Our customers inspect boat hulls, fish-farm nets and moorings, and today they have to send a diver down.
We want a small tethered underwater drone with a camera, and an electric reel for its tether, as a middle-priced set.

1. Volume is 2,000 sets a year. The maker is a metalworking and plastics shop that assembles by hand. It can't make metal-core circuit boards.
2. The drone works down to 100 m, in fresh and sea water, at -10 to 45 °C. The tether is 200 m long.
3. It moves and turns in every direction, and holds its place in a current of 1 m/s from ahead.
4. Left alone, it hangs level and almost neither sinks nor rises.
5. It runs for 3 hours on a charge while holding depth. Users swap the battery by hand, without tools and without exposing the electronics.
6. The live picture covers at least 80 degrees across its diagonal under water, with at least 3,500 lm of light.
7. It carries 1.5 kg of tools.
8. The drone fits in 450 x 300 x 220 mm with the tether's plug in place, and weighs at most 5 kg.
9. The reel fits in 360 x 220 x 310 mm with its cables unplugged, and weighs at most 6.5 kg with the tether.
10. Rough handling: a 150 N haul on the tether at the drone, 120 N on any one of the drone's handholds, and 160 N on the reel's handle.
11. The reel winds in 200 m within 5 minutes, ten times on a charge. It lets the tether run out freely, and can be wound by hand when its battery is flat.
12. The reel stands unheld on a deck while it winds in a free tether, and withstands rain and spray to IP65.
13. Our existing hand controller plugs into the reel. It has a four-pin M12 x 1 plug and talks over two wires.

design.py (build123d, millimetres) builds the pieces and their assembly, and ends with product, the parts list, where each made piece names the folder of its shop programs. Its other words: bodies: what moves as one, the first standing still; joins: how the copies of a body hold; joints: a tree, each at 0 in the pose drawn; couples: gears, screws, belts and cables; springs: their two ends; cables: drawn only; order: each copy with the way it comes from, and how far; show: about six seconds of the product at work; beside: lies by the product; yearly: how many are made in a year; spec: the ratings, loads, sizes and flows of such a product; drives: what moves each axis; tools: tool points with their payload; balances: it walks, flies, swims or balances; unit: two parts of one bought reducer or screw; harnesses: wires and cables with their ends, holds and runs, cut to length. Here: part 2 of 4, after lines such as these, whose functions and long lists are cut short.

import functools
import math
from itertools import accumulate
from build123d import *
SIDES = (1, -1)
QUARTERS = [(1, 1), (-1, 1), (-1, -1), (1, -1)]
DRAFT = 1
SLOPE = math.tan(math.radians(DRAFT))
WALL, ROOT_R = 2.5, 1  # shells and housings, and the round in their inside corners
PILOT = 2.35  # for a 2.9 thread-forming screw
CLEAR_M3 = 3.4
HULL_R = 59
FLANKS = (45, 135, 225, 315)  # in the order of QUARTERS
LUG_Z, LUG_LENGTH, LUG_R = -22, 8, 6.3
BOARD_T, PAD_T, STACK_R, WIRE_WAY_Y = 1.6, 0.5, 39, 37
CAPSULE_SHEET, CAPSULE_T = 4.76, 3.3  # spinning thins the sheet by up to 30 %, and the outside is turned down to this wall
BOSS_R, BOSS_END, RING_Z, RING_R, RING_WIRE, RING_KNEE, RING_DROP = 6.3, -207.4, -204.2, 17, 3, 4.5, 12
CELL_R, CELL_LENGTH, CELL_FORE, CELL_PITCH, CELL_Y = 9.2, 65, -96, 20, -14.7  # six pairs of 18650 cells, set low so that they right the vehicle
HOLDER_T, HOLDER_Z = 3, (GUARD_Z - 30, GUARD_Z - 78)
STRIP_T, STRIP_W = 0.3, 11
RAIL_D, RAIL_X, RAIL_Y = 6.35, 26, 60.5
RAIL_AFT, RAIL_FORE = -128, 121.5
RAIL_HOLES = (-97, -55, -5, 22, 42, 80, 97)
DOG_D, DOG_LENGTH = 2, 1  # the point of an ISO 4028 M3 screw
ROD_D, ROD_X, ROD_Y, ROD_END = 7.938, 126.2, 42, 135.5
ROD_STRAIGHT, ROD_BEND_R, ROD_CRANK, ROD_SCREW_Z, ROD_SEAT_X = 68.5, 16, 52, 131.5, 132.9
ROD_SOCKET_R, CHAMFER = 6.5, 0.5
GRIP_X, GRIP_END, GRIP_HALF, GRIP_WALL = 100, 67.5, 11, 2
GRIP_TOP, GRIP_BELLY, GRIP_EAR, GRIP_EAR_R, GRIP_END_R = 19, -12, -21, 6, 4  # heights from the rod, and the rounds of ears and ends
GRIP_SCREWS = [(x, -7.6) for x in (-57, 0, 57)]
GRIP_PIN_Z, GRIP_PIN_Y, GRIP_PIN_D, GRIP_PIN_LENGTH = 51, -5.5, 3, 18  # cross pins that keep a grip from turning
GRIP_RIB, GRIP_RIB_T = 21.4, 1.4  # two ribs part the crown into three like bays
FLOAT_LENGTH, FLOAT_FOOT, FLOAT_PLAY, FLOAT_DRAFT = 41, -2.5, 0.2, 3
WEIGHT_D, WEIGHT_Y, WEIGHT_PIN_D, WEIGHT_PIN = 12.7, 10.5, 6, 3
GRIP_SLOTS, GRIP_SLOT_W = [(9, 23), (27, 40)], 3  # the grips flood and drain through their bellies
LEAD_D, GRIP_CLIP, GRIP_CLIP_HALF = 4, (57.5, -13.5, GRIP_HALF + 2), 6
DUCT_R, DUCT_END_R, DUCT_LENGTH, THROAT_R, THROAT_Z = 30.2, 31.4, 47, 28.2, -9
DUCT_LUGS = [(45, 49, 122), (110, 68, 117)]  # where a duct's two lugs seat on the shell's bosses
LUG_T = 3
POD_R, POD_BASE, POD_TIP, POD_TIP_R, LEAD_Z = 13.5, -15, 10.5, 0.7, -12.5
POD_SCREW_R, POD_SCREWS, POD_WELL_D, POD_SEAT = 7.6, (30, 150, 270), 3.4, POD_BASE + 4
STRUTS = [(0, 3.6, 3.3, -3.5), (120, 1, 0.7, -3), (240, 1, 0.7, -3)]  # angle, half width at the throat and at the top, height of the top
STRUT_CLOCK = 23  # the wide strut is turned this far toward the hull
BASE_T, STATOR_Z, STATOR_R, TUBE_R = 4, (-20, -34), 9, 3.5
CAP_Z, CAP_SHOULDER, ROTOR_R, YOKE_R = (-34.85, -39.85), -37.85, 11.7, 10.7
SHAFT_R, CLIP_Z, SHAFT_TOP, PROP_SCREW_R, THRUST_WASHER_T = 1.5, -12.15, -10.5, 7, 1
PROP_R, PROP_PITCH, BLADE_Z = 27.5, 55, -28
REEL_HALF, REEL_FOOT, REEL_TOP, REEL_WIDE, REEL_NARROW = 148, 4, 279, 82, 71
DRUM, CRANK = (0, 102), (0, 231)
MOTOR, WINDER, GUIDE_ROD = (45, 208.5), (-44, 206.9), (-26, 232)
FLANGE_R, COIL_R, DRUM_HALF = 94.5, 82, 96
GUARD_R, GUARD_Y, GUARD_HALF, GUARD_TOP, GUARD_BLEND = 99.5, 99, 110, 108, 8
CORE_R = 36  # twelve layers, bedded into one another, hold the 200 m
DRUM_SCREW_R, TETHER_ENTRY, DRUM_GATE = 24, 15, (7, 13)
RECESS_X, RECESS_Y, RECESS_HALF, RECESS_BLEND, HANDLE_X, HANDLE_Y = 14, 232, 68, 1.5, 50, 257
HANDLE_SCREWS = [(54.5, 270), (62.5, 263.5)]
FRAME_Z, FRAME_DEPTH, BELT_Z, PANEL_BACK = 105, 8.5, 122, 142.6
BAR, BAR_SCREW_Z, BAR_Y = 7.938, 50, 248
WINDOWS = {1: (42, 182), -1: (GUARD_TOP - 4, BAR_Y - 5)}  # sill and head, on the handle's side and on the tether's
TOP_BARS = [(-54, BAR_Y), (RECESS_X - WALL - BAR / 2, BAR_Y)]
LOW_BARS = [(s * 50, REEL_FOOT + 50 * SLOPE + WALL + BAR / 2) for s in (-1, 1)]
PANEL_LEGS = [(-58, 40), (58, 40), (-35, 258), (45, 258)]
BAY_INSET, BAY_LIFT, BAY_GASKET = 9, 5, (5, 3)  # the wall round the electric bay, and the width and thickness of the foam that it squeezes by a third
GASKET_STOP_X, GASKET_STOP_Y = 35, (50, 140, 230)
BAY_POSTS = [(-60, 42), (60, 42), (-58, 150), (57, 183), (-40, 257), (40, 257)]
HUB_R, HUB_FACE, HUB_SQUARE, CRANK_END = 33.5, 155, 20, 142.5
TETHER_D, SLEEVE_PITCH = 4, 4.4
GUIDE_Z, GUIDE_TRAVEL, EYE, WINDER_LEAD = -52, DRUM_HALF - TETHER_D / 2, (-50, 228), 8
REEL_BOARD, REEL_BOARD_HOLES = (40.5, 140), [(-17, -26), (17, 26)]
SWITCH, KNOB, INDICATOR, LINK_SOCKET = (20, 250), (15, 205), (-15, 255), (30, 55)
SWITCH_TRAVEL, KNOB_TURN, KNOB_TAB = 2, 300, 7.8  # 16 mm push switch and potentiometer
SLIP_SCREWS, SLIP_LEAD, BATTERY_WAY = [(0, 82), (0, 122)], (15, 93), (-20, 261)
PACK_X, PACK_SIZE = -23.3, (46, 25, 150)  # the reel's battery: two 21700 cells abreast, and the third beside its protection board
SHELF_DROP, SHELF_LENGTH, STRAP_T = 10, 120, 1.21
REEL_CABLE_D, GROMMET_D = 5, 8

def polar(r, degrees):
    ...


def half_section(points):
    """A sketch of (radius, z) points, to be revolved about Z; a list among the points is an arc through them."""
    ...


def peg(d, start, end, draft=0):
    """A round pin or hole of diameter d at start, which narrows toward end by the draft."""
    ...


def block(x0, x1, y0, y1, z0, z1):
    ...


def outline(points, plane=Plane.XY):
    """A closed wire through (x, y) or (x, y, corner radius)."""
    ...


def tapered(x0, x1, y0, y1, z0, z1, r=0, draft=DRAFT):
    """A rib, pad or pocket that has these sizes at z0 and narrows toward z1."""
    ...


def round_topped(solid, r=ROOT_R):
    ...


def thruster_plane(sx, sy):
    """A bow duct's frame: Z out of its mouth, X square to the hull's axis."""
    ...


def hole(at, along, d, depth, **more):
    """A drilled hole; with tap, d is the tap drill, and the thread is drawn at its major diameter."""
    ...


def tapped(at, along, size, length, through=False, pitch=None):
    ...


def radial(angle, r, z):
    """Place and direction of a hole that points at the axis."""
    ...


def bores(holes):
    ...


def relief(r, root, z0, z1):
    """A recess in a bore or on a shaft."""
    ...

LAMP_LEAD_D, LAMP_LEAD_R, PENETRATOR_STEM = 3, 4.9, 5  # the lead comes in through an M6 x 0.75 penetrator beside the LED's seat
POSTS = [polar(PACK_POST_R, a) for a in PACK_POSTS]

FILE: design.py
def bent(d, start, heading, moves):
    """Round stock bent in the XY plane; a move is a length, or (degrees to the left, radius)."""
    here, edges = Vector(start), []
    for move in moves:
        way = Vector(polar(1, heading))
        if isinstance(move, tuple):
            angle, r = move
            edges.append(Edge.make_tangent_arc(here, way, here + Vector(polar(2 * r * math.sin(math.radians(abs(angle) / 2)), heading + angle / 2))))
            heading += angle
        else:
            edges.append(Edge.make_line(here, here + way * move))
        here = edges[-1] @ 1
    return Solid.sweep(Face(Wire.make_circle(d / 2, Plane(start, z_dir=edges[0] % 0))), Wire(edges))


RING_TURN, RING_TIP = math.degrees(math.acos((RING_DROP - RING_KNEE) / (RING_R - RING_KNEE))), 2
RING_LEG = polar(RING_R - RING_KNEE, RING_TURN)[1] - RING_TIP
RING_MOVES = [RING_LEG, (RING_TURN, RING_KNEE), *[(180 - RING_TURN, RING_R)] * 2, (RING_TURN, RING_KNEE), RING_LEG]


def make_pull_ring():
    with BuildPart() as ring:
        add(bent(RING_WIRE, (-RING_TIP, 0, 0), 180, RING_MOVES))
    return ring.part


ROW = polar(CELL_PITCH, 60)[1]
PAIRS = [(x * CELL_PITCH, CELL_Y + row * ROW) for x, row in ((1, 1), (1.5, 0), (1, -1), (-1, -1), (-1.5, 0), (-1, 1))]  # from the pack's minus to its plus
CELLS = [(x + s * CELL_PITCH / 2, y) for x, y in PAIRS for s in (-1, 1)]
LINKS = [((a[0] + b[0]) / 2, (a[1] + b[1]) / 2) for a, b in zip(PAIRS, PAIRS[1:])]
HOLDER_WINDOWS = [(x * CELL_PITCH, CELL_Y + row * ROW) for x, row in ((0, 0), (-1, 2), (1, 2), (-0.5, 3), (0.5, 3))]


def make_cell_holder():
    with BuildPart() as holder:
        add(peg(2 * (HULL_R - CAPSULE_T - 0.4), (0, 0, 0), (0, 0, -HOLDER_T), DRAFT))
        chamfer(holder.edges().sort_by(Axis.Z)[0], 0.8)
        add([peg(2 * CELL_R + 0.3, (x, y, 0), (x, y, -HOLDER_T), -DRAFT) for x, y in CELLS + HOLDER_WINDOWS], mode=Mode.SUBTRACT)
        with Locations(*POSTS):
            Hole(CLEAR_M3 / 2)
    return holder.part


def make_link_strip():
    """Joins two pairs of cells in neighbouring rows."""
    with BuildPart() as strip:
        with BuildSketch():
            Polygon((ROW, 0), (0, CELL_PITCH / 2), (-ROW, 0), (0, -CELL_PITCH / 2), align=None)
            offset(amount=STRIP_W / 2)
        extrude(amount=STRIP_T)
    return strip.part


def straight_strip(cells):
    with BuildPart() as strip:
        with BuildSketch():
            SlotCenterToCenter((cells - 1) * CELL_PITCH, STRIP_W)
        extrude(amount=STRIP_T)
    return strip.part


def make_bridge_strip():
    return straight_strip(4)


def make_end_strip():
    return straight_strip(2)


PACK_PADS = {"CELLS": (-15, -34), "BNEG": (-38, -4), "VBAT": (14, -30), "GND": (14, -12)}


def make_battery_board():
    with BuildPart() as board:
        with BuildSketch():
            Circle(48)
            with Locations(*PACK_PADS.values()):
                Circle(1.5, mode=Mode.SUBTRACT)
            with Locations(*POSTS):
                Circle(1.6, mode=Mode.SUBTRACT)
        extrude(amount=BOARD_T)
    return board.part


# ---- Frame

RAIL_SECTION = [(0, RAIL_AFT), (RAIL_D / 2 - CHAMFER, RAIL_AFT), (RAIL_D / 2, RAIL_AFT + CHAMFER), (RAIL_D / 2, RAIL_FORE - CHAMFER), (RAIL_D / 2 - CHAMFER, RAIL_FORE), (0, RAIL_FORE)]
RAIL_BORES = [tapped((0, 0, RAIL_AFT), (0, 0, 1), 3, 8), tapped((0, 0, RAIL_FORE), (0, 0, -1), 3, 8), *[tapped((0, RAIL_D / 2, z), (0, -1, 0), 3, RAIL_D, True) for z in RAIL_HOLES],
              hole((0, RAIL_D / 2, LUG_Z), (0, -1, 0), DOG_D + 0.1, RAIL_D + 1)]  # the lug screw's point sets the rail's place and keeps its holes upright


def make_rail():
    with BuildPart() as rail:
        revolve(half_section(RAIL_SECTION), Axis.Z)
        add(bores(RAIL_BORES), mode=Mode.SUBTRACT)
    return rail.part


ROD_SLANT = (ROD_X - GRIP_X - 2 * (ROD_BEND_R - polar(ROD_BEND_R, ROD_CRANK)[0])) / polar(1, ROD_CRANK)[1]
ROD_TAIL = ROD_END - ROD_STRAIGHT - 2 * polar(ROD_BEND_R, ROD_CRANK)[1] - polar(ROD_SLANT, ROD_CRANK)[0]
ROD_HALF = [ROD_TAIL, (ROD_CRANK, ROD_BEND_R), ROD_SLANT, (-ROD_CRANK, ROD_BEND_R)]
ROD_MOVES = [*ROD_HALF, 2 * ROD_STRAIGHT, *ROD_HALF[::-1]]
ROD_HOLES = [*[tapped((ROD_X + ROD_D / 2, s * ROD_SCREW_Z, 0), (-1, 0, 0), 3, ROD_D, True) for s in SIDES],
             *[hole((GRIP_X, s * GRIP_PIN_Z, ROD_D / 2), (0, 0, -1), GRIP_PIN_D, ROD_D + 1) for s in SIDES]]


def make_side_rod():
    with BuildPart() as rod:
        add(bent(ROD_D, (ROD_X, -ROD_END, 0), 90, ROD_MOVES))
        chamfer(rod.faces().filter_by(GeomType.PLANE).edges(), CHAMFER)
        add(bores(ROD_HOLES), mode=Mode.SUBTRACT)
    return rod.part


def grip_body(inset=0.0):
    """Half a grip, X along the rod and Z out from the split: a bar with a half-round crown and belly, rounded ends, and an ear at each end."""
    wires, r = [], GRIP_HALF - inset
    for angle in (0, 12, 24, 36, 48, 60, 72, 84):
        level, rise = polar(1, angle)
        z, fall = r * rise, 1 - level
        g = inset + z * SLOPE
        top, belly, ear = GRIP_TOP - g - r * fall, GRIP_BELLY + g + r * fall, GRIP_EAR + g + (GRIP_EAR_R - inset) * fall
        end, corner = GRIP_END - g - (GRIP_END_R - inset) * fall ** 2, GRIP_END_R - inset
        half = [(41.5 + inset / 2 - 2 * fall, belly, 4 + inset), (47.5 + inset / 2 + 2 * fall, ear, corner), (end, ear, corner), (end, top, corner)]
        wires.append(outline(half + [(-x, *rest) for x, *rest in half[::-1]], Plane.XY.offset(z)))
    return Solid.make_loft(wires)


def grip_slots(grow=0.0):
    with BuildPart() as slots:
        with BuildSketch(Plane.XZ.offset(-GRIP_BELLY)):
            for start, stop in GRIP_SLOTS:
                with GridLocations(start + stop, 0, 2, 1):
                    SlotOverall(stop - start + 2 * grow, GRIP_SLOT_W + 2 * grow)
        extrude(amount=GRIP_WALL + 0.5, both=True)
    return slots.solids()


def grip_half(boss):
    pin_foot = GRIP_PIN_Y - GRIP_PIN_LENGTH / 2
    with BuildPart() as inside:
        add([peg(boss, (x, y, 0), (x, y, GRIP_HALF), -DRAFT) for x, y in GRIP_SCREWS])
        with GridLocations(2 * GRIP_RIB, 0, 2, 1):
            add(tapered(-GRIP_RIB_T / 2, GRIP_RIB_T / 2, -25, 25, GRIP_HALF, 0, draft=0.6))
        with Locations(*[(s * GRIP_PIN_Z, y) for s in SIDES for y in (-7.6, pin_foot + 1.5)]):
            add(tapered(-3.8, 3.8, -0.9, 0.9, GRIP_HALF, 0))
        add(grip_body(GRIP_WALL / 2), mode=Mode.INTERSECT)
    with BuildPart() as half:
        add(grip_body())
        add(grip_body(GRIP_WALL), mode=Mode.SUBTRACT)
        add(inside.part)
        add(peg(ROD_D, (-80, 0, 0), (80, 0, 0)), mode=Mode.SUBTRACT)
        add(grip_slots(), mode=Mode.SUBTRACT)
        add([peg(GRIP_PIN_D + 0.15, (s * GRIP_PIN_Z, pin_foot, 0), (s * GRIP_PIN_Z, 0, 0)) for s in SIDES], mode=Mode.SUBTRACT)
        add(peg(WEIGHT_PIN_D + 0.15, (-2 * GRIP_RIB, WEIGHT_Y, 0), (2 * GRIP_RIB, WEIGHT_Y, 0)), mode=Mode.SUBTRACT)
    return half.part


def make_outer_grip():
    with BuildPart() as grip:
        add(grip_half(5.2))
        add([peg(1.85, (x, y, 0), (x, y, 8.5 if x else 6), 0.6) for x, y in GRIP_SCREWS], mode=Mode.SUBTRACT)
    return grip.part


def make_inner_grip():
    with BuildPart() as grip:
        add(grip_half(6.8))
        along, height, out = GRIP_CLIP
        with Locations(*[(sx * along, height + sy * (LEAD_D / 2 + 0.45)) for sx, sy in QUARTERS]):  # lips that pinch the thrusters' leads
            add(tapered(-GRIP_CLIP_HALF, GRIP_CLIP_HALF, -0.75, 0.75, GRIP_HALF - GRIP_WALL + 0.3, out + LEAD_D / 2 + 0.5))
        add([peg(2.5, (x, y, 0), (x, y, 2)) for x, y in GRIP_SCREWS], mode=Mode.SUBTRACT)
        add([peg(4.5, (x, y, 2), (x, y, GRIP_HALF + 1), -DRAFT) for x, y in GRIP_SCREWS], mode=Mode.SUBTRACT)
    return grip.part


def make_float():
    """A saddle of rigid closed-cell foam that rides the rod and fills one bay of a grip's crown; Y along the rod, Z up from it."""
    r, centre, slot = GRIP_HALF - GRIP_WALL - FLOAT_PLAY, GRIP_TOP - GRIP_HALF, ROD_D / 2
    crown, mouth = r - (centre - FLOAT_FOOT) * SLOPE, slot + FLOAT_PLAY
    with BuildPart() as saddle:
        extrude(half_section([(mouth, FLOAT_FOOT), (r, FLOAT_FOOT), (crown, centre + 0.3), [(0, centre + r), (-crown, centre + 0.3)], (-r, FLOAT_FOOT),
                              (-mouth, FLOAT_FOOT), (-slot, 0), [(0, slot), (slot, 0)]]), FLOAT_LENGTH, both=True)
        add(tapered(-GRIP_HALF, GRIP_HALF, -FLOAT_LENGTH / 2, FLOAT_LENGTH / 2, FLOAT_FOOT, GRIP_TOP, draft=FLOAT_DRAFT), mode=Mode.INTERSECT)
    return saddle.part


WEIGHT_END = [(WEIGHT_D / 2, -CHAMFER), (WEIGHT_D / 2 - CHAMFER, 0), (WEIGHT_PIN_D / 2, 0), (WEIGHT_PIN_D / 2, WEIGHT_PIN - CHAMFER), (WEIGHT_PIN_D / 2 - CHAMFER, WEIGHT_PIN), (0, WEIGHT_PIN)]
WEIGHT_SECTION = [(r, s * (FLOAT_LENGTH / 2 + z)) for s in (-1, 1) for r, z in WEIGHT_END[::s]]


def make_trim_weight():
    """Its two pins lie in the ribs of a lower grip."""
    with BuildPart() as weight:
        revolve(half_section(WEIGHT_SECTION), Axis.Z)
    return weight.part


# ---- Thrusters: Z out of the duct's mouth; a motor has Y toward the wide strut

def duct_bore():
    return [(THROAT_R + 0.5, 0), (THROAT_R, THROAT_Z), (THROAT_R + 0.35, -32), (DUCT_END_R - 1.4, -DUCT_LENGTH)]


def duct_holes(sx):
    """The lugs' screw holes, which lie along the hull, and the way for the lead."""
    local = thruster_plane(sx, 1).to_local_coords
    along = local(Vector(0, 0, 1)) - local(Vector(0, 0, 0))
    return [*[hole(local(Vector(sx * x, y, z - LUG_T)), along, 3.2, LUG_T + 0.3) for x, y, z in DUCT_LUGS], hole(*radial(90 + sx * STRUT_CLOCK, DUCT_R + 0.2, LEAD_Z), LEAD_D + 0.1, 2.6)]


def motor_pod():
    """A pointed cone on three struts; the wide one is hollow, and takes the motor's lead."""
    screws = [polar(POD_SCREW_R, a) for a in POD_SCREWS]
    with BuildPart() as room:
        revolve(half_section([(0, POD_BASE - 1), (POD_R - 2, POD_BASE - 1), (POD_R - 2.2, THROAT_Z), (7.6, -1.5), (0, POD_TIP - 2.5)]), Axis.Z)
        add([peg(6, (x, y, POD_BASE - 1), (x, y, POD_TIP), -DRAFT) for x, y in screws], mode=Mode.SUBTRACT)
        channel = Solid.extrude(Face(outline([(-2.25, POD_BASE - 1), (2.25, POD_BASE - 1), (1.95, -5.2, ROOT_R), (-1.95, -5.2, ROOT_R)], Plane.XZ)), (0, DUCT_R, 0))
        add(channel & peg(2 * THROAT_R + 0.4, (0, 0, POD_BASE - 1), (0, 0, 0), DRAFT))
    with BuildPart() as pod:
        revolve(half_section([(0, POD_BASE), (POD_R - 0.15, POD_BASE), (POD_R, THROAT_Z), [(9.2, -0.5), (POD_TIP_R, POD_TIP)], (0, POD_TIP)]), Axis.Z)
        for angle, half, top, height in STRUTS:
            section = [(top, height), (half, THROAT_Z), (half - 0.3, POD_BASE + 0.2)]
            strut = Face(outline(section + [(-x, z) for x, z in section[::-1]], Plane.XZ))
            add(Rot(0, 0, angle) * Solid.extrude(strut, (0, THROAT_R + 1, 0)))
        add(room.part, mode=Mode.SUBTRACT)
        add([peg(1.8, (x, y, POD_BASE), (x, y, POD_SEAT)) for x, y in screws], mode=Mode.SUBTRACT)
        add([peg(POD_WELL_D, (x, y, POD_SEAT), (x, y, POD_TIP), -0.55) for x, y in screws], mode=Mode.SUBTRACT)
    return pod.part


def duct(sx):
    plane = thruster_plane(sx, 1)
    with BuildPart() as lugs:
        for x, y, z in DUCT_LUGS:
            at = Vector(sx * x, y, z)
            out = plane.x_dir * math.copysign(1, plane.x_dir.dot(at - plane.origin))
            tab = outline([(-16, -5), (3.8, -3.6, 3.4), (3.8, 3.6, 3.4), (-16, 5)], Plane(at, x_dir=out, z_dir=(0, 0, 1)))
            add(plane.location.inverse() * Solid.extrude(Face(tab), (0, 0, -LUG_T)))
        Cylinder(DUCT_R - 1, 3 * DUCT_LENGTH, mode=Mode.SUBTRACT)
    with BuildPart() as body:
        add(motor_pod().rotate(Axis.Z, sx * STRUT_CLOCK))
        revolve(half_section([*duct_bore(), (DUCT_END_R, -DUCT_LENGTH), (DUCT_R + 0.3, -30), (DUCT_R, 0)]), Axis.Z)
        add(lugs.part)
    return body.part


def make_duct_a():
    with BuildPart() as drilled:
        add(duct(1))
        add(bores(duct_holes(1)), mode=Mode.SUBTRACT)
    return drilled.part


def make_duct_b():
    with BuildPart() as drilled:
        add(duct(-1))
        add(bores(duct_holes(-1)), mode=Mode.SUBTRACT)
    return drilled.part


BASE_TOP, LEAD_OUT_Y = POD_BASE + 1, 7.6
LEAD_SLOT = LEAD_D + 0.4  # open to the rim, so that the stator slides on with its lead
BASE_SECTION = [(2.25, BASE_TOP), (4.2, BASE_TOP), (4.5, BASE_TOP - 0.3), (4.5, POD_BASE), (POD_R - 0.15, POD_BASE), (POD_R - 0.15, POD_BASE - BASE_T), (4.5, POD_BASE - BASE_T),
                (4.5, STATOR_Z[0]), (TUBE_R - 0.02, STATOR_Z[0]), (TUBE_R - 0.02, STATOR_Z[1] + 0.3), (TUBE_R - 0.3, STATOR_Z[1]), (2.25, STATOR_Z[1])]
BASE_HOLES = [tapped((*polar(POD_SCREW_R, a), POD_BASE), (0, 0, -1), 1.6, BASE_T, True) for a in POD_SCREWS]


def make_motor_base():
    with BuildPart() as base:
        revolve(half_section(BASE_SECTION), Axis.Z)
        with BuildSketch(Plane.XY.offset(POD_BASE)):
            SlotCenterPoint((0, POD_R), (0, LEAD_OUT_Y), LEAD_SLOT)
        extrude(amount=-BASE_T, mode=Mode.SUBTRACT)
        add(bores(BASE_HOLES), mode=Mode.SUBTRACT)
    return base.part


CAP_SECTION = [(SHAFT_R - 0.015, CAP_Z[0]), (YOKE_R - 0.3, CAP_Z[0]), (YOKE_R + 0.02, CAP_Z[0] - 0.4), (YOKE_R + 0.02, CAP_SHOULDER), (ROTOR_R, CAP_SHOULDER),  # knurled
               (ROTOR_R, CAP_Z[1] + 0.4), (ROTOR_R - 0.4, CAP_Z[1]), (SHAFT_R - 0.015, CAP_Z[1])]
CAP_HOLES = [tapped((s * PROP_SCREW_R, 0, CAP_Z[1]), (0, 0, 1), 2, 5, True) for s in SIDES]


def make_rotor_cap():
    with BuildPart() as cap:
        revolve(half_section(CAP_SECTION), Axis.Z)
        add(bores(CAP_HOLES), mode=Mode.SUBTRACT)
    return cap.part


CLIP_GROOVE = 0.65  # DIN 6799 2.3: one clip behind the cap, and one behind the washer that runs on the bush
SHAFT_CLIPS, SHAFT_TAIL = (CLIP_Z, CAP_Z[1] - CLIP_GROOVE), CAP_Z[1] - 1.7
SHAFT_SECTION = [(0, SHAFT_TOP), (SHAFT_R - 0.3, SHAFT_TOP), (SHAFT_R, SHAFT_TOP - 0.3), *(point for z in SHAFT_CLIPS for point in relief(SHAFT_R, 1.15, z + CLIP_GROOVE, z)),
                 (SHAFT_R, SHAFT_TAIL + 0.3), (SHAFT_R - 0.3, SHAFT_TAIL), (0, SHAFT_TAIL)]


def make_motor_shaft():
    with BuildPart() as shaft:
        revolve(half_section(SHAFT_SECTION), Axis.Z)
    return shaft.part


HUB_MOUTH = POD_BASE - BASE_T - 0.6
BLADE = [(10.5, 15, 2.2), (15, 16.5, 2), (20, 17, 1.7), (25, 15, 1.4), (29, 11, 1.2)]  # radius, chord, thickness


def blade_plane(r, hand):
    """The plane of a blade's section, with X along its chord."""
    return Plane((r, 0, BLADE_Z), x_dir=(0, 2 * math.pi * r, hand * PROP_PITCH), z_dir=(1, 0, 0))


def blade_shadows(hand):
    """The room between each blade and the hub's mouth, where the hub is drafted the other way."""
    wires = []
    for r, chord, _ in BLADE:
        a, b = (blade_plane(r, hand).from_local_coords((s * (chord / 2 + 0.4), 0, 0)) for s in (-1, 1))
        wires.append(Wire.make_polygon([a, b, (r, b.Y + 1, HUB_MOUTH + 1), (r, a.Y - 1, HUB_MOUTH + 1)]))
    return [Solid.make_loft(wires).rotate(Axis.Z, a) for a in (0, 120, 240)]


def propeller(hand):
    wires = []
    for r, chord, t in BLADE:
        c, land = chord / 2, 0.35
        wires.append(blade_plane(r, hand) * Wire([Edge.make_three_point_arc((-c, land), (0, t / 2), (c, land)), Edge.make_line((c, land), (c, -land)),
                                                  Edge.make_three_point_arc((c, -land), (0, -t / 2), (-c, -land)), Edge.make_line((-c, -land), (-c, land))]))
    blade = Solid.make_loft(wires) & peg(2 * PROP_R, (0, 0, -50), (0, 0, 0))
    mouth, floor = HUB_MOUTH, CAP_Z[1]
    with BuildPart() as room:
        revolve(half_section([(0, floor), (10.3, floor), (7.5, floor - 4.6), (2.5, floor - 7.6), (0, floor - 8)]), Axis.Z)
        add([peg(6.8, (s * PROP_SCREW_R, 0, floor), (s * PROP_SCREW_R, 0, floor - 10), -DRAFT) for s in SIDES], mode=Mode.SUBTRACT)
        add(peg(2 * ROTOR_R + 0.14, (0, 0, floor), (0, 0, mouth + 1), -0.8))
    with BuildPart() as prop:
        revolve(half_section([(0, mouth), (POD_R + 0.2, mouth), (POD_R - 0.05, floor + 2), [(10, floor - 5), (3, floor - 9.6)], [(1.5, floor - 10), (0, floor - 10.1)]]), Axis.Z)
        add([shadow - peg(2 * POD_R - 0.2, (0, 0, floor), (0, 0, mouth + 2), 0.8) for shadow in blade_shadows(hand)], mode=Mode.SUBTRACT)
        with PolarLocations(0, 3):
            add(blade)
        add(room.part, mode=Mode.SUBTRACT)
        add([peg(2.3, (s * PROP_SCREW_R, 0, floor), (s * PROP_SCREW_R, 0, floor - 2)) for s in SIDES], mode=Mode.SUBTRACT)
        add([peg(4.3, (s * PROP_SCREW_R, 0, floor - 2), (s * PROP_SCREW_R, 0, floor - 12), -DRAFT) for s in SIDES], mode=Mode.SUBTRACT)
    return prop.part


def make_right_propeller():
    return propeller(1)


def make_left_propeller():
    return propeller(-1)


# ---- Reel

def reel_outline(inset=0.0, z=0.0, lift=0.0):
    """The housing's end view, or that of a room whose floor lies higher by the lift; the roof falls and the floor rises from the seam by the draft."""
    floor, wide = REEL_FOOT + lift + inset, REEL_WIDE - inset - lift * (REEL_WIDE - REEL_NARROW) / (REEL_TOP - REEL_FOOT)
    half = [(wide, floor + wide * SLOPE, 22 - inset), (REEL_NARROW - inset, REEL_TOP - inset - (REEL_NARROW - inset) * SLOPE, 25 - inset)]
    return outline([(0, floor), *half, (0, REEL_TOP - inset), *[(-x, y, r) for x, y, r in half[::-1]]], Plane.XY.offset(z))


def reel_slab(inset, z0, z1, draft=0.0, lift=0.0):
    if not draft:
        return Solid.extrude(Face(reel_outline(inset, z0, lift)), (0, 0, z1 - z0))
    return Solid.make_loft([reel_outline(inset, z0, lift), reel_outline(inset + abs(z1 - z0) * math.tan(math.radians(draft)), z1, lift)], True)


def reel_tray(inset, z0, z1, draft, r=ROOT_R):
    """The room in a panel or frame, from its mouth to the round at its floor."""
    with BuildPart() as room:
        extrude(Face(reel_outline(inset)), abs(z1 - z0), dir=(0, 0, 1), taper=draft)
        fillet(room.edges().group_by(Axis.Z)[-1], r)
    return Pos(0, 0, z0) * Rot(0, 180 * (z1 < z0), 0) * room.part


def across(y0, y1, z0, z1, x0, x1, r=0, draft=DRAFT):
    """As tapered(), but narrowing along X, the way the housing halves leave their moulds."""
    return Rot(0, 90, 0) * tapered(-z1, -z0, y0, y1, x0, x1, r, draft)


def housing_body(side, inset=0.0):
    """A housing half before it is hollowed: the band, its recesses and, on the tether's side, the guard under the drum."""
    band = reel_slab(inset, -160, 160)
    with BuildPart() as body:
        add(band)
        if side > 0:
            recess = across(RECESS_Y - inset, 300, -RECESS_HALF - inset, RECESS_HALF + inset, RECESS_X - inset, 100, 7 + inset, -DRAFT)
            add(recess.fillet(6 + inset, recess.faces().sort_by(Axis.X)[0].edges()), mode=Mode.SUBTRACT)
            add(across(RECESS_Y + 2 - inset, HANDLE_Y - 1 + inset, -100 - inset, 100 + inset, HANDLE_X - inset, 100, 10 + inset, -DRAFT), mode=Mode.SUBTRACT)
        else:
            add(peg(2 * (GUARD_R - inset), (0, GUARD_Y, -120), (0, GUARD_Y, 120)) & across(30, GUARD_TOP - inset, inset - GUARD_HALF, GUARD_HALF - inset, -70, -110))
            if not inset:
                fillet(body.edges().sort_by_distance((-REEL_WIDE, GUARD_TOP, 0))[0], GUARD_BLEND)
            add(across(BAR_Y - 16 - inset, BAR_Y + 4.5 + inset, -100 - inset, 100 + inset, TOP_BARS[0][0] - BAR / 2 - WALL + inset, -100, 6 + inset, -4), mode=Mode.SUBTRACT)
        if not inset:
            upper = [e for e in body.edges() if all(v.Y > RECESS_Y - 5 and abs(v.Z) < GUARD_HALF for v in e.vertices())]
            fillet([e for e in upper if band.shell().distance_to(e @ 0.5) < 0.01], RECESS_BLEND)
    return body.part


def housing_window(side):
    return across(*WINDOWS[side], 3 - GUARD_HALF, GUARD_HALF - 3, side * 50, side * 110, 5, -0.6)


def housing_holes(side):
    x, y = LOW_BARS[side > 0]
    up = Vector(-side * SLOPE, 1).normalized()
    holes = [hole(Vector(x, y, s * BAR_SCREW_Z) - up * (BAR / 2 + WALL), up, CLEAR_M3, WALL + 1) for s in SIDES]
    return holes + [hole((x, y, s * handle_end(x)), (0, 0, s), CLEAR_M3, WALL + 1) for s in SIDES for x, y in HANDLE_SCREWS if side > 0]


def handle_end(x):
    return RECESS_HALF + (x - RECESS_X) * SLOPE


def housing_half(side):
    with BuildPart() as ribs:  # the lip and the rib that hold each panel
        for s in SIDES:
            for z0, z1 in ((PANEL_BACK - 2.5, PANEL_BACK - 0.1), (PANEL_BACK + 2.1, REEL_HALF + 2)):
                add(across(0, 290, *sorted((s * z0, s * z1)), side * 76, 0, draft=0.55) + across(0, 290, *sorted((s * z0, s * z1)), side * 76, side * 90, draft=-0.55))
        add(reel_slab(WALL / 2, -160, 160), mode=Mode.INTERSECT)
        add(reel_slab(WALL + 1.7, -170, 170), mode=Mode.SUBTRACT)
    with BuildPart() as half:
        add(housing_body(side))
        add(housing_body(side, WALL), mode=Mode.SUBTRACT)
        add(ribs.part)
        add(across(-10, 300, -REEL_HALF, REEL_HALF, 0, side * 100, draft=0.55), mode=Mode.INTERSECT)
        add(housing_window(side), mode=Mode.SUBTRACT)
        x = TOP_BARS[side > 0][0]
        add([peg(CLEAR_M3, (x, BAR_Y, s * BAR_SCREW_Z), (x + side * 8, BAR_Y, s * BAR_SCREW_Z)) for s in SIDES], mode=Mode.SUBTRACT)
    return half.part


def make_tether_side_housing():
    with BuildPart() as housing:
        add(housing_half(-1))
        add(bores(housing_holes(-1)), mode=Mode.SUBTRACT)
    return housing.part


def make_handle_side_housing():
    with BuildPart() as housing:
        add(housing_half(1))
        add(bores(housing_holes(1)), mode=Mode.SUBTRACT)
    return housing.part


def handle_profile():
    with BuildSketch() as profile:
        add(Face(reel_outline()))
        add(Face(outline([(HANDLE_X, HANDLE_Y + 8, 3), (HANDLE_X + 8, HANDLE_Y, 3), (90, HANDLE_Y), (90, 290), (HANDLE_X, 290)])), mode=Mode.INTERSECT)
    return profile.sketch


HANDLE_HOLES = [tapped((x, y, s * handle_end(x)), (0, 0, -s), 3, 7) for s in SIDES for x, y in HANDLE_SCREWS]


def make_handle():
    with BuildPart() as handle:
        extrude(handle_profile(), 80, both=True)
        add(across(200, 300, -RECESS_HALF, RECESS_HALF, RECESS_X, 100, draft=-DRAFT), mode=Mode.INTERSECT)
        add(bores(HANDLE_HOLES), mode=Mode.SUBTRACT)
    return handle.part


PANEL_FACE, PANEL_T = REEL_HALF + 0.8, 2.2
BAY_ROOT_R = 0.6  # the rounds on both sides of the bay's wall


def panel(end, openings, root_r=ROOT_R):
    with BuildPart() as cover:
        add(reel_slab(WALL + 0.6, PANEL_BACK, PANEL_BACK + 2))
        add(reel_slab(WALL + 1.9, PANEL_BACK + 2, PANEL_FACE, 4))
        add(reel_tray(WALL + 4, PANEL_BACK, PANEL_FACE - PANEL_T, 4, root_r), mode=Mode.SUBTRACT)
        add([peg(d, (end * x, y, PANEL_BACK), (end * x, y, PANEL_FACE)) for (x, y), d in openings], mode=Mode.SUBTRACT)
    return cover.part


def make_crank_panel():
    with BuildPart() as cover:
        add(panel(1, [(CRANK, 2 * HUB_R + 1.5)]))
        for x, y in PANEL_LEGS:  # cross-shaped legs that stand on the frame
            add([tapered(x - a, x + a, y - b, y + b, PANEL_FACE - 2, FRAME_Z + WALL, draft=0.55) for a, b in ((4, 0.9), (0.9, 4))])
    return cover.part


def make_control_panel():
    """Its wall reaches down to the gasket on the control frame, and the two shut the electric bay."""
    root, tip = PANEL_FACE - PANEL_T, FRAME_Z + WALL + 2 / 3 * BAY_GASKET[1]
    with BuildPart() as cover:
        add(panel(-1, [(SWITCH, 16.2), (KNOB, 7.3), (INDICATOR, 8.2), (LINK_SOCKET, 12.2), *((post, 3.2) for post in BAY_POSTS)], BAY_ROOT_R))
        add(reel_slab(BAY_INSET - 0.95, root, tip, 0.55, BAY_LIFT) - reel_slab(BAY_INSET + 0.95, root, tip, -0.55, BAY_LIFT))
        fillet(cover.edges(Select.LAST).group_by(Axis.Z)[-1], BAY_ROOT_R)
        add(peg(3, (KNOB_TAB - KNOB[0], KNOB[1], root), (KNOB_TAB - KNOB[0], KNOB[1], root + 1.2)), mode=Mode.SUBTRACT)  # blind, for the potentiometer's tab
    return cover.part

def make_bay_gasket():
    width, thickness = BAY_GASKET
    with BuildPart() as gasket:
        extrude(Face(reel_outline(BAY_INSET - width / 2, 0, BAY_LIFT), [reel_outline(BAY_INSET + width / 2, 0, BAY_LIFT)]), thickness, dir=(0, 0, 1))
    return gasket.part


BEARING_D, BEARING_W, AXLE_R = 22, 6, 5  # 6900-2RS, with contact seals
SEAT_D = BEARING_D - 0.08
AXLE_BAR, JOURNAL_R, PULLEY_SEAT_R, AXLE_HALF = 12.7, AXLE_R + 0.005, AXLE_R - 0.015, 136  # journals m5, pulley seats f8
SHOULDER_Z = FRAME_Z + WALL + 0.2  # the bearings stand off their seats' floors by the tie bars' tolerance
FLAT_X, FLAT_Z = 3.5, 128  # flats for the pulleys' set screws and the crank's hub


def reel_frame(end, allowance, rib_half=74, rib_foot=REEL_FOOT + 4):
    """The plate, rim and three bearing seats that both frames have; the control end's is turned about, so its X runs the other way."""
    face, top = FRAME_Z + WALL, FRAME_Z + FRAME_DEPTH
    seats = [(end * x, y) for x, y in (DRUM, CRANK, WINDER)]
    rod = (end * GUIDE_ROD[0], GUIDE_ROD[1])
    with BuildPart() as frame:
        add(reel_slab(WALL + 0.4, FRAME_Z, top, DRAFT))
        add(reel_tray(WALL + 2.4, top, face, DRAFT), mode=Mode.SUBTRACT)
        add([tapered(-rib_half, rib_half, DRUM[1] - 0.9, DRUM[1] + 0.9, face, top - 1), tapered(-0.9, 0.9, rib_foot, 76, face, top - 1), tapered(-0.9, 0.9, 128, 220, face, top - 1)])
        add([peg(BEARING_D + 5.4, (x, y, face), (x, y, top), DRAFT) for x, y in seats])
        add(peg(10.6, (*rod, face), (*rod, top - 1), DRAFT))
        add([peg(SEAT_D - allowance, (x, y, face), (x, y, top)) for x, y in seats], mode=Mode.SUBTRACT)
        add([peg(BEARING_D - 3, (x, y, FRAME_Z), (x, y, face)) for x, y in seats], mode=Mode.SUBTRACT)
        add(peg(RAIL_D + 0.2, (*rod, FRAME_Z), (*rod, FRAME_Z + 5), 0.6), mode=Mode.SUBTRACT)
        add([peg(CLEAR_M3, (end * x, y, FRAME_Z), (end * x, y, face)) for x, y in TOP_BARS + LOW_BARS], mode=Mode.SUBTRACT)
        add([tapered(x - 4, x + 4, y - 8, y + 4, top + 1, face) for x, y in LOW_BARS], mode=Mode.SUBTRACT)
    return frame.part


MOTOR_SCREW_R, MOTOR_PLATE_T = 14, 3.04  # 36 mm planetary gear motor
MOTOR_SHIFT, PLATE_EAR_R, PLATE_EARS = 2.5, 27, (50, 180, 310)  # its plate slides along X to tighten the belt, and is locked by screws that lie clear of belt and pulleys
MOTOR_SCREWS, PLATE_SCREWS = [polar(MOTOR_SCREW_R, a) for a in FLANKS], [polar(PLATE_EAR_R, a) for a in PLATE_EARS]
MOTOR_FACE = FRAME_Z - MOTOR_PLATE_T
PLATE_HOLES = [*[tapped((x, y, MOTOR_PLATE_T), (0, 0, -1), 3, MOTOR_PLATE_T, True) for x, y in PLATE_SCREWS], *[hole((x, y, MOTOR_PLATE_T), (0, 0, -1), 3.2, MOTOR_PLATE_T + 1) for x, y in MOTOR_SCREWS]]
BOARD_POSTS = [(REEL_BOARD[0] + x, REEL_BOARD[1] + y) for x, y in REEL_BOARD_HOLES]


def make_crank_frame(allowance=0):
    with BuildPart() as frame:
        add(reel_frame(1, allowance))
        with BuildSketch(Plane((*MOTOR, FRAME_Z))):
            RectangleRounded(27 + 2 * MOTOR_SHIFT, 27, 3.5)
            with Locations(*PLATE_SCREWS):
                SlotCenterToCenter(2 * MOTOR_SHIFT, CLEAR_M3)
        extrude(amount=WALL, mode=Mode.SUBTRACT)
    return frame.part


def motor_plate_blank():
    with BuildSketch() as blank:
        Circle(19)
        for angle in PLATE_EARS:
            with Locations(polar(PLATE_EAR_R / 2, angle)):
                SlotCenterToCenter(PLATE_EAR_R, 11, rotation=angle)
        Circle(PLANETARY_GEAR_MOTOR_BOSS / 2 + 0.15, mode=Mode.SUBTRACT)
    return blank.sketch


def make_motor_plate():
    with BuildPart() as plate:
        extrude(motor_plate_blank(), MOTOR_PLATE_T)
        add(bores(PLATE_HOLES), mode=Mode.SUBTRACT)
    return plate.part


def make_control_frame(allowance=0):
    face, top, panel_seat = FRAME_Z + WALL, FRAME_Z + FRAME_DEPTH, PANEL_FACE - PANEL_T
    width, thickness = BAY_GASKET
    with BuildPart() as stops:  # short ribs from the rim, between which the gasket lies
        add([tapered(-REEL_WIDE, REEL_WIDE, y - 0.75, y + 0.75, face, face + thickness) for y in GASKET_STOP_Y])
        add([tapered(s * GASKET_STOP_X - 0.75, s * GASKET_STOP_X + 0.75, 0, REEL_TOP, face, face + thickness) for s in SIDES])
        add(reel_slab(WALL + 1.4, face, top), mode=Mode.INTERSECT)
        add(reel_slab(BAY_INSET - width / 2 - 0.15, top, face, DRAFT, BAY_LIFT), mode=Mode.SUBTRACT)
    with BuildPart() as frame:
        add(reel_frame(-1, allowance, 65, 25))  # its ribs stop short of the gasket
        add(stops.part)
        add([peg(6.2, (-x, y, face), (-x, y, top), DRAFT) for x, y in BOARD_POSTS])
        add([peg(PILOT + 0.08, (-x, y, top), (-x, y, face), 0.6) for x, y in BOARD_POSTS], mode=Mode.SUBTRACT)
        for x, y in BAY_POSTS:  # cored from behind, with blind pilots
            add(peg(7, (-x, y, panel_seat), (-x, y, face), -2))
            add([peg(5.2, (-x, y, FRAME_Z), (-x, y, panel_seat - 10), 2), peg(PILOT + 0.08, (-x, y, panel_seat), (-x, y, panel_seat - 8), 0.6)], mode=Mode.SUBTRACT)
        for places, r in ((SLIP_SCREWS, 1.7), ([SLIP_LEAD], 2.5), ([MOTOR, BATTERY_WAY], GROMMET_D / 2)):
            with Locations(*[(-x, y, FRAME_Z) for x, y in places]):
                Hole(r)
    return frame.part


BAR_HOLES = [*[tapped((0, 0, s * FRAME_Z), (0, 0, -s), 3, 8.5) for s in SIDES], *[tapped((BAR / 2, 0, s * BAR_SCREW_Z), (-1, 0, 0), 3, BAR, True) for s in SIDES],
             tapped((0, BAR / 2, 0), (0, -1, 0), 3, BAR, True)]


def make_tie_bar():
    with BuildPart() as bar:
        Box(BAR, BAR, 2 * FRAME_Z)
        add(bores(BAR_HOLES), mode=Mode.SUBTRACT)
    return bar.part


CIRCLIP_Z = SHOULDER_Z + BEARING_W


def shaft_section(aft, fore, d=AXLE_BAR):
    """A shaft with two 10 mm journals, and a DIN 471 groove outside each bearing."""
    def end(tip):
        groove = [(JOURNAL_R, CIRCLIP_Z), (4.8, CIRCLIP_Z), (4.8, CIRCLIP_Z + 1.1), (PULLEY_SEAT_R, CIRCLIP_Z + 1.1)]
        return [(d / 2, SHOULDER_Z), (JOURNAL_R, SHOULDER_Z), *groove, (PULLEY_SEAT_R, tip - 0.5), (AXLE_R - 0.5, tip), (0, tip)]

    return [(r, -z) for r, z in end(-aft)[::-1]] + end(fore)


def shaft_flat(side, end):
    return block(side * FLAT_X, side * AXLE_BAR, -AXLE_BAR, AXLE_BAR, end * FLAT_Z, end * REEL_HALF)


DRIVE_PIN_D, DRIVE_PIN_HALF = 4, 15
AXLE_SECTION, AXLE_HOLES = shaft_section(-AXLE_HALF, AXLE_HALF), [hole((AXLE_BAR / 2, 0, 0), (-1, 0, 0), DRIVE_PIN_D - 0.2, AXLE_BAR + 2, ream=DRIVE_PIN_D - 0.02)]
CRANK_SECTION, CRANK_HOLES = shaft_section(-118, CRANK_END), [tapped((0, 0, CRANK_END), (0, 0, -1), 4, 9)]


def make_drum_axle():
    with BuildPart() as axle:
        revolve(half_section(AXLE_SECTION), Axis.Z)
        add([shaft_flat(1, end) for end in SIDES], mode=Mode.SUBTRACT)
        add(bores(AXLE_HOLES), mode=Mode.SUBTRACT)
    return axle.part


def make_crank_shaft():
    with BuildPart() as shaft:
        revolve(half_section(CRANK_SECTION), Axis.Z)
        add([shaft_flat(side, 1) for side in SIDES], mode=Mode.SUBTRACT)
        add(bores(CRANK_HOLES), mode=Mode.SUBTRACT)
    return shaft.part


GUIDE_ROD_HALF = FRAME_Z + 4.5


def make_guide_rod():
    with BuildPart() as rod:
        Cylinder(RAIL_D / 2, 2 * GUIDE_ROD_HALF)
    return rod.part


DRUM_BOSSES, DRUM_SCREWS = [polar(DRUM_SCREW_R, a) for a in (45, 225)], [polar(DRUM_SCREW_R, a) for a in (135, 315)]


def tether_way():
    """The slot through which the tether's inner end enters the drum."""
    # A knot behind it takes the pull, and the cores are spliced to the slip ring's leads; neither is drawn
    return tapered(CORE_R - 6, CORE_R + 5, -3, 3, DRUM_HALF + FLANGE_DEPTH + 1, DRUM_HALF - 8, draft=2.5).rotate(Axis.Z, TETHER_ENTRY)


DRUM_WEB, DRUM_HUB, FLANGE_DEPTH, FLANGE_RIBS = 3, 24, 7, 24
DRUM_HOLES = [hole((0, 0, 0), (0, 0, 1), AXLE_BAR + 0.1, DRUM_HUB + 1)]


def make_drum_half(drilled=True):
    flare, hub = DRUM_HALF * math.tan(math.radians(0.6)), AXLE_BAR / 2
    back, rim = DRUM_HALF + DRUM_WEB, DRUM_HALF + FLANGE_DEPTH
    with BuildPart() as half:
        revolve(half_section([(0, 0), (CORE_R - flare, 0), (CORE_R, DRUM_HALF), (FLANGE_R, DRUM_HALF), (FLANGE_R - 0.1, rim), (FLANGE_R - 2.2, rim), (FLANGE_R - 2.4, back),
                              (CORE_R - 0.4, back), (CORE_R - 0.6, rim), (CORE_R - DRUM_WEB + 0.1, rim), (CORE_R - flare - DRUM_WEB, DRUM_WEB),
                              (hub + 3, DRUM_WEB), (hub + 2.6, DRUM_HUB), (0, DRUM_HUB)]), Axis.Z)
        fillet([e for e in half.edges().filter_by(GeomType.CIRCLE) if round(e.arc_center.Z, 3) in (DRUM_WEB, back)], ROOT_R)
        with PolarLocations(0, 4):
            add(tapered(hub + 1, CORE_R - 2.4, -0.9, 0.9, DRUM_WEB, DRUM_HUB - 2, draft=0.6))
        add(tapered(-DRIVE_PIN_HALF - 2, DRIVE_PIN_HALF + 2, -3.2, 3.2, DRUM_WEB, DRUM_WEB + 1.2, 2))
        add(bores(DRUM_HOLES) if drilled else peg(AXLE_BAR - 0.3, (0, 0, DRUM_HUB), (0, 0, 0), 0.6), mode=Mode.SUBTRACT)
        with PolarLocations(0, FLANGE_RIBS, 180 / FLANGE_RIBS):
            add(tapered(CORE_R - 1.5, FLANGE_R - 1, -1, 1, back - 0.5, rim))
        add([peg(6.2, (x, y, DRUM_WEB), (x, y, 8), DRAFT) for x, y in DRUM_BOSSES])
        add([peg(PILOT + 0.08, (x, y, 8), (x, y, 0), 0.6) for x, y in DRUM_BOSSES], mode=Mode.SUBTRACT)
        add([peg(3.2, (x, y, 0), (x, y, DRUM_WEB)) for x, y in DRUM_SCREWS], mode=Mode.SUBTRACT)
        add(peg(DRIVE_PIN_D + 0.1, (-DRIVE_PIN_HALF - 0.3, 0, 0), (DRIVE_PIN_HALF + 0.3, 0, 0)), mode=Mode.SUBTRACT)  # half the bed of the drive pin
        add(tether_way(), mode=Mode.SUBTRACT)
        add(peg(6, (-DRUM_GATE[0], DRUM_GATE[1], 0), (-DRUM_GATE[0], DRUM_GATE[1], DRUM_WEB)), mode=Mode.SUBTRACT)  # drains the drum, and clears the other half's gate
    return half.part


# A 25 N spring in the drum's core presses a keyed disc and a felt washer on the crank frame: 0.16 N m, which stops the drum when the tether stops
DRAG_R, DRAG_DISC_T, DRAG_FELT_T, DRAG_KEY = 30, 1.52, 3, 5.2
DRAG_WIRE, DRAG_SPRING_D, DRAG_COILS, DRAG_FREE = 1.6, 17.2, 14, 100
DRAG_Z = FRAME_Z - 0.9 * DRAG_FELT_T - DRAG_DISC_T  # the felt gives by a tenth
DRAG_FITTED = DRAG_Z - DRUM_HUB


def make_drag_spring():
    return round_part((DRAG_SPRING_D, 0, DRAG_FITTED), bore=DRAG_SPRING_D - 2 * DRAG_WIRE)


def make_drag_disc():
    """Its key slides in the tether slot that this half of the drum leaves unused."""
    with BuildPart() as disc:
        with BuildSketch():
            Circle(DRAG_R + 0.5)
            RectangleRounded(CORE_R, DRAG_KEY, 1, align=(Align.MIN, Align.CENTER))
            Circle(AXLE_BAR / 2 + 0.2, mode=Mode.SUBTRACT)
        extrude(amount=DRAG_DISC_T)
    return disc.part


def make_drag_washer():
    return round_part((2 * DRAG_R, 0, DRAG_FELT_T), bore=AXLE_BAR + 0.6)


def make_crank_hub():
    """Its square takes the loose crank that winds the reel when the battery is flat."""
    back, floor = PANEL_BACK + 1, CRANK_END + WALL
    half = HUB_SQUARE / 2
    with BuildPart() as hub:
        add(peg(2 * HUB_R, (0, 0, back), (0, 0, HUB_FACE), DRAFT))
        fillet(hub.edges().sort_by(Axis.Z)[-1], 2)
        add(round_topped(peg(2 * (HUB_R - WALL), (0, 0, back), (0, 0, HUB_FACE - WALL), DRAFT)), mode=Mode.SUBTRACT)
        add(tapered(-half - WALL, half + WALL, -half - WALL, half + WALL, HUB_FACE - 1, CRANK_END, 3))
        fillet([e for e in hub.edges().filter_by_position(Axis.Z, HUB_FACE - WALL - 0.01, HUB_FACE - WALL + 0.01) if e.length < HUB_R], ROOT_R)
        add(peg(15.4, (0, 0, CRANK_END), (0, 0, CRANK_END - 6), DRAFT))
        add(tapered(-half, half, -half, half, HUB_FACE, floor, 1), mode=Mode.SUBTRACT)
        add(peg(2 * AXLE_R + 0.08, (0, 0, CRANK_END), (0, 0, CRANK_END - 6), -0.6) & tapered(-FLAT_X - 0.05, FLAT_X + 0.05, -9, 9, CRANK_END, CRANK_END - 6, draft=-0.6), mode=Mode.SUBTRACT)
        add(peg(4.4, (0, 0, CRANK_END), (0, 0, floor)), mode=Mode.SUBTRACT)
    return hub.part


SHOE_R, SHOE_T, SHOE_ARC = 7.5 * TETHER_D, 2, (30, 136)  # the tether turns on this arc, from the empty drum to the fall to the water
SHOE = (EYE[0], EYE[1] - TETHER_D / 2 - SHOE_R)
EYE_W, FLARE_X, FLARE_ANGLE, THROAT = 5.4, EYE[0] - 8, 30, 3.2  # the cheeks flare as widely as the shoe bends; the tether snaps in between two pips
EYE_Z, EYE_HEIGHT = WALL + EYE_W / 2, WALL + EYE_W
NUT_R, GUIDE_BUSH = 9, (-2.4, 14)
NUT_EARS, LID_POSTS = ([polar(13.2, a), polar(13.2, a + 180)] for a in (105, 15))  # about the winder
GUIDE_HOLES = [hole((*GUIDE_ROD, GUIDE_BUSH[1]), (0, 0, -1), 6.7, GUIDE_BUSH[1] - GUIDE_BUSH[0] + 3)]


def on_flare(depth, turned=FLARE_ANGLE):
    """The (x, z) of a point so deep under the face of the guide's cheek."""
    up, out = polar(SHOE_R - depth, turned)
    return FLARE_X - out, WALL - SHOE_R + up


def cheek(corners):
    """A plate whose mouth curls back from the tether; the corners close its outline on the drum's side."""
    nose = Vector(on_flare(WALL / 2)) + Vector(polar(WALL / 2, 180 + FLARE_ANGLE))
    section = half_section([(0, WALL), (FLARE_X, WALL), [on_flare(0, FLARE_ANGLE / 2), on_flare(0)], [(nose.X, nose.Y), on_flare(WALL)], [on_flare(WALL, FLARE_ANGLE / 2), (FLARE_X, 0)], (0, 0)])
    mouth = [(EYE[0] - 26, EYE[1] + 10, 8), (EYE[0] - 26, WINDER[1] + 3), (WINDER[0] - 2, WINDER[1] - 17, 8), (WINDER[0] + 8, WINDER[1] - 17, 5)]
    with BuildPart() as plate:
        extrude(Pos(0, EYE[1]) * section, 50, both=True)
        extrude(Face(outline(mouth + corners)), 10, both=True, mode=Mode.INTERSECT)
        add(peg(7, (EYE[0], EYE[1] + 5.5, WALL), (EYE[0], EYE[1] + 5.5, EYE_Z - THROAT / 2), 63))
    return plate.part


def lid_cheek():
    return cheek([(WINDER[0] + 24, WINDER[1] + 3, 5), (EYE[0] + 5, EYE[1] + 10, 5)]).mirror(Plane.XY.offset(EYE_Z))


def make_tether_guide(drilled=True):
    first, last = SHOE_ARC
    with BuildPart() as shoe:
        with BuildSketch(Plane.XY.offset(-WALL)):
            with BuildLine(mode=Mode.PRIVATE):
                middle = CenterArc(SHOE, SHOE_R - SHOE_T / 2, first, last - first)
            SlotArc(middle, SHOE_T + 0.16)
        extrude(amount=EYE_HEIGHT + 3 * WALL, taper=0.6)
        between = half_section([(0, EYE_Z), (0, WALL), (FLARE_X, WALL), [on_flare(0, FLARE_ANGLE / 2), on_flare(0)], (on_flare(0)[0], EYE_Z)])
        add(Solid.extrude((between + between.mirror(Plane.XY.offset(EYE_Z))).face(), (0, REEL_TOP, 0)), mode=Mode.INTERSECT)
    with BuildPart() as guide:
        add(cheek([(WINDER[0] + 23, WINDER[1] + 1, 5), (GUIDE_ROD[0] + 3, GUIDE_ROD[1] + 3), (EYE[0] + 8, EYE[1] + 10)]))
        add(shoe.part)
        add([peg(RAIL_D + 5, (*GUIDE_ROD, 0), (*GUIDE_ROD, z), DRAFT) for z in GUIDE_BUSH])
        add(bores(GUIDE_HOLES) if drilled else peg(6, (*GUIDE_ROD, GUIDE_BUSH[1]), (*GUIDE_ROD, GUIDE_BUSH[0] + 2), DRAFT), mode=Mode.SUBTRACT)
        with Locations(WINDER):
            add([peg(2 * NUT_R + 5, (0, 0, 0), (0, 0, 5), DRAFT), *(peg(5.6, (x, y, 0), (x, y, 5), DRAFT) for x, y in NUT_EARS), *(peg(5.6, (x, y, 0), (x, y, EYE_HEIGHT), DRAFT) for x, y in LID_POSTS)])
            add([peg(2 * NUT_R + 0.2, (0, 0, 0), (0, 0, 5), -DRAFT), *(peg(1.85, (x, y, 5), (x, y, 0), 0.6) for x, y in NUT_EARS),
                 *(peg(1.85, (x, y, EYE_HEIGHT), (x, y, 2), 0.6) for x, y in LID_POSTS)], mode=Mode.SUBTRACT)
    return guide.part


def make_guide_lid():
    with BuildPart() as lid:
        add(lid_cheek())
        with Locations((*WINDER, EYE_HEIGHT)):
            Hole(NUT_R + 0.3)
            with Locations(*LID_POSTS):
                Hole(1.25)
    return lid.part


STRAP_W, STRAP_BEND, STRAP_FOOT, STRAP_HALF = 20, 1.3, 34.4, PACK_SIZE[0] / 2 + 0.2
STRAP_RISE = PACK_SIZE[1] - SHELF_DROP


def hat(h, length):
    """A hat section round the reel's battery, with Y along the drum and its feet on the top bars."""
    w, t, r = STRAP_HALF, STRAP_T, STRAP_BEND
    under, over = [(STRAP_FOOT, 0), (w, 0, r + t), (w, h, r)], [(w + t, h + t, r + t), (w + t, t, r), (STRAP_FOOT, t)]
    mirrored = [(-x, *rest) for x, *rest in (over + under)[::-1]]
    with BuildPart() as section:
        extrude(Face(outline(over + under + mirrored, Plane.XZ)), length / 2, both=True)
        with Locations(*[(x - PACK_X, 0) for x, _ in TOP_BARS]):
            Hole(1.8)
    return section.part


def make_battery_shelf():
    """It hangs crown down between the bars."""
    return hat(SHELF_DROP, SHELF_LENGTH)


def make_battery_strap():
    return hat(STRAP_RISE, STRAP_W)


def make_reel_board():
    with BuildPart() as board:
        with BuildSketch():
            RectangleRounded(46, 64, 3)
            with Locations(*[(-x, y) for x, y in REEL_BOARD_HOLES]):
                Circle(1.6, mode=Mode.SUBTRACT)
        extrude(amount=BOARD_T)
    return board.part


# ---- Bought parts

def round_part(*steps, bore=0):
    """A turned unit from steps (diameter, z0, z1); a negative diameter is a hexagon across flats."""
    with BuildPart() as part:
        for d, z0, z1 in steps:
            with BuildSketch(Plane.XY.offset(z0)):
                if d > 0:
                    Circle(d / 2)
                else:
                    RegularPolygon(-d / 2, 6, major_radius=False)
            extrude(amount=z1 - z0)
        if bore:
            Cylinder(bore / 2, 1000, mode=Mode.SUBTRACT)
    return part.part


def make_pan_screw(d, length):
    """ISO 7045, or the thread-forming screw of that look."""
    head, high = {1.6: (3.2, 1.3), 2: (4, 1.6), 2.2: (4.2, 1.8), 2.5: (5, 2.1), 2.9: (5.5, 2.4), 3: (5.6, 2.4), 4: (8, 3.1)}[d]
    tip, point = (0.1 * d, 0.8 * d) if d in (2.2, 2.9) else (0.38 * d, 0.12 * d)
    with BuildPart() as screw:
        revolve(half_section([(0, -length), (tip, -length), (d / 2, point - length), (d / 2, 0), (head / 2, 0), (head / 2, 0.45 * high), (0.3 * head, high), (0, high)]), Axis.Z)
        with Locations(Pos(0, 0, high), Pos(0, 0, high) * Rot(0, 0, 90)):
            Box(0.5 * head, 0.13 * head, high, mode=Mode.SUBTRACT)
    return screw.part


def socket_screw(section, key):
    with BuildPart() as screw:
        revolve(half_section(section), Axis.Z)
        with BuildSketch():
            RegularPolygon(key / 2, 6, major_radius=False)
        extrude(amount=-1.3, mode=Mode.SUBTRACT)
    return screw.part


def make_countersunk_screw(length):
    return socket_screw([(0, -length), (1.2, -length), (1.5, 0.3 - length), (1.5, -1.86), (3.35, 0), (0, 0)], 2)


def make_set_screw(d, length):
    return socket_screw([(0, -length), (0.38 * d, -length), (d / 2, 0.12 * d - length), (d / 2, 0), (0, 0)], d / 2)


def make_dog_screw(length):
    return socket_screw([(0, -length), (DOG_D / 2, -length), (DOG_D / 2, DOG_LENGTH - length), (1.2, DOG_LENGTH - length), (1.5, DOG_LENGTH + 0.3 - length), (1.5, 0), (0, 0)], 1.5)


def make_o_ring(bore, cord):
    with BuildPart() as ring:
        Torus((bore + cord) / 2, cord / 2)
    return ring.part


def make_clip(bore, outside, thickness):
    return round_part((outside, 0, thickness), bore=bore) - block(-0.3 * bore, 0.3 * bore, 0, outside, -1, 2)  # without its ears and prongs


def make_standoff(length, stud=0):
    post = round_part((-5.5, 0, length), *[(3, -stud, 0)] * bool(stud)) - peg(3, (0, 0, length), (0, 0, length - 8))
    return post if stud else post - peg(3, (0, 0, 0), (0, 0, 8))


def make_cable_clamp():
    with BuildPart() as clamp:
        add([block(-5, 5, -5, 5, 0, -1), block(-3, 3, -2.5, 2.5, -1, -6)])
        add([peg(3.6, (0, -5, -3.5), (0, 5, -3.5)), block(-1, 1, -5, 5, -3.5, -6)], mode=Mode.SUBTRACT)
    return clamp.part


def make_stator():
    """Nine wound teeth in epoxy, and the potted post from which the lead leaves."""
    top, bottom = STATOR_Z
    with BuildPart() as stator:
        add(round_part((2 * STATOR_R, bottom + 1, top - 1), (2 * STATOR_R - 1, bottom + 0.1, top), bore=2 * TUBE_R))
        with PolarLocations(STATOR_R, 9, 20):
            Box(2, 1, 100, mode=Mode.SUBTRACT)
        add(peg(3.8, (0, LEAD_OUT_Y, top + 0.3), (0, LEAD_OUT_Y, LEAD_Z + 2.5)))
        add(peg(2, (0, LEAD_OUT_Y - 0.5, top - 1), (0, LEAD_OUT_Y - 0.5, top + 1)))
    return stator.part


def make_magnet_ring():
    with BuildPart() as ring:
        add(round_part((2 * YOKE_R, STATOR_Z[1] + 1, STATOR_Z[0] - 1), bore=2 * STATOR_R + 0.6))
        with PolarLocations(STATOR_R + 1, 12):
            Box(3, 0.8, 100, mode=Mode.SUBTRACT)
        add(round_part((2 * ROTOR_R, CAP_SHOULDER, STATOR_Z[0] - 0.5), bore=2 * YOKE_R))
    return ring.part


def coupling_socket(d, mouth):
    return round_part((10, -8, 0), (-14, 0, 3), (d, 3, 11)) - peg(mouth, (0, 0, 11), (0, 0, 6))  # this socket's pins and own O-ring aren't drawn


def flutes(r, count, d, z0, z1):
    """The grooves that give a nut or knob its grip."""
    return [peg(d, (*polar(r + d / 4, 360 * k / count), z0), (*polar(r + d / 4, 360 * k / count), z1)) for k in range(count)]


PLUG_LENGTH, LAMP_PLUG_LENGTH, TETHER_PLUG_TOP = 40, 28, 55


def bend_relief(r, z):
    """The four ribs of a plug's boot."""
    return [(r - 0.7 * k - less, z + 3.2 * k + step) for k in range(4) for less, step in ((0, 0), (1.5, 0), (1.5, 1.2), (0.3, 1.2))]


def make_thruster_plug():
    """Coupling nut, body, the hexagon of the cable gland, and the boot."""
    ribs = bend_relief(6.4, PLUG_LENGTH - 14)
    with BuildPart() as plug:
        revolve(half_section([(0, 11), (6, 11), (6, 4), (7, 4), (7, 15), (6, 15), (6, 16), (6.8, 16), (6.8, 21), (5.5, 21), (5.5, ribs[0][1] - 1), (6.4, ribs[0][1] - 1),
                              *ribs, (3.4, PLUG_LENGTH), (0, PLUG_LENGTH)]), Axis.Z)
        add(round_part((-13, 21.5, ribs[0][1] - 1)))
        add(flutes(7, 12, 1.4, 6, 14), mode=Mode.SUBTRACT)
    return plug.part


def make_lamp_plug():
    with BuildPart() as plug:
        revolve(half_section([(0, 11), (4, 11), (4, 4), (5.2, 4), (5.2, 22), (4, 22), (4, LAMP_PLUG_LENGTH - 2), (2.8, LAMP_PLUG_LENGTH), (0, LAMP_PLUG_LENGTH)]), Axis.Z)
        add(flutes(5.2, 10, 1.4, 6, 21), mode=Mode.SUBTRACT)
    return plug.part


def make_penetrator():
    return round_part((6, -PENETRATOR_STEM, 0), (-8, 0, 3), (6.5, 3, 4), (-8, 4, 9), bore=LAMP_LEAD_D)


def make_blanking_cap():
    with BuildPart() as cap:
        revolve(half_section([(0, 11), (6, 11), (6, 4), (7.5, 4), (7.5, 13.3), (6.8, 14), (0, 14)]), Axis.Z)
        add(flutes(7.5, 12, 1.4, 5, 14), mode=Mode.SUBTRACT)
    return cap.part


POWER_NOSE, POWER_KEY, POWER_POLE = (4.5, 13.5), 4.4, 3.5  # the plug's nose from the lid, the flat on its tip, and the poles
POWER_POLES = {"GND": -POWER_POLE, "VBAT": POWER_POLE}  # along the vehicle's X, in plug and socket alike
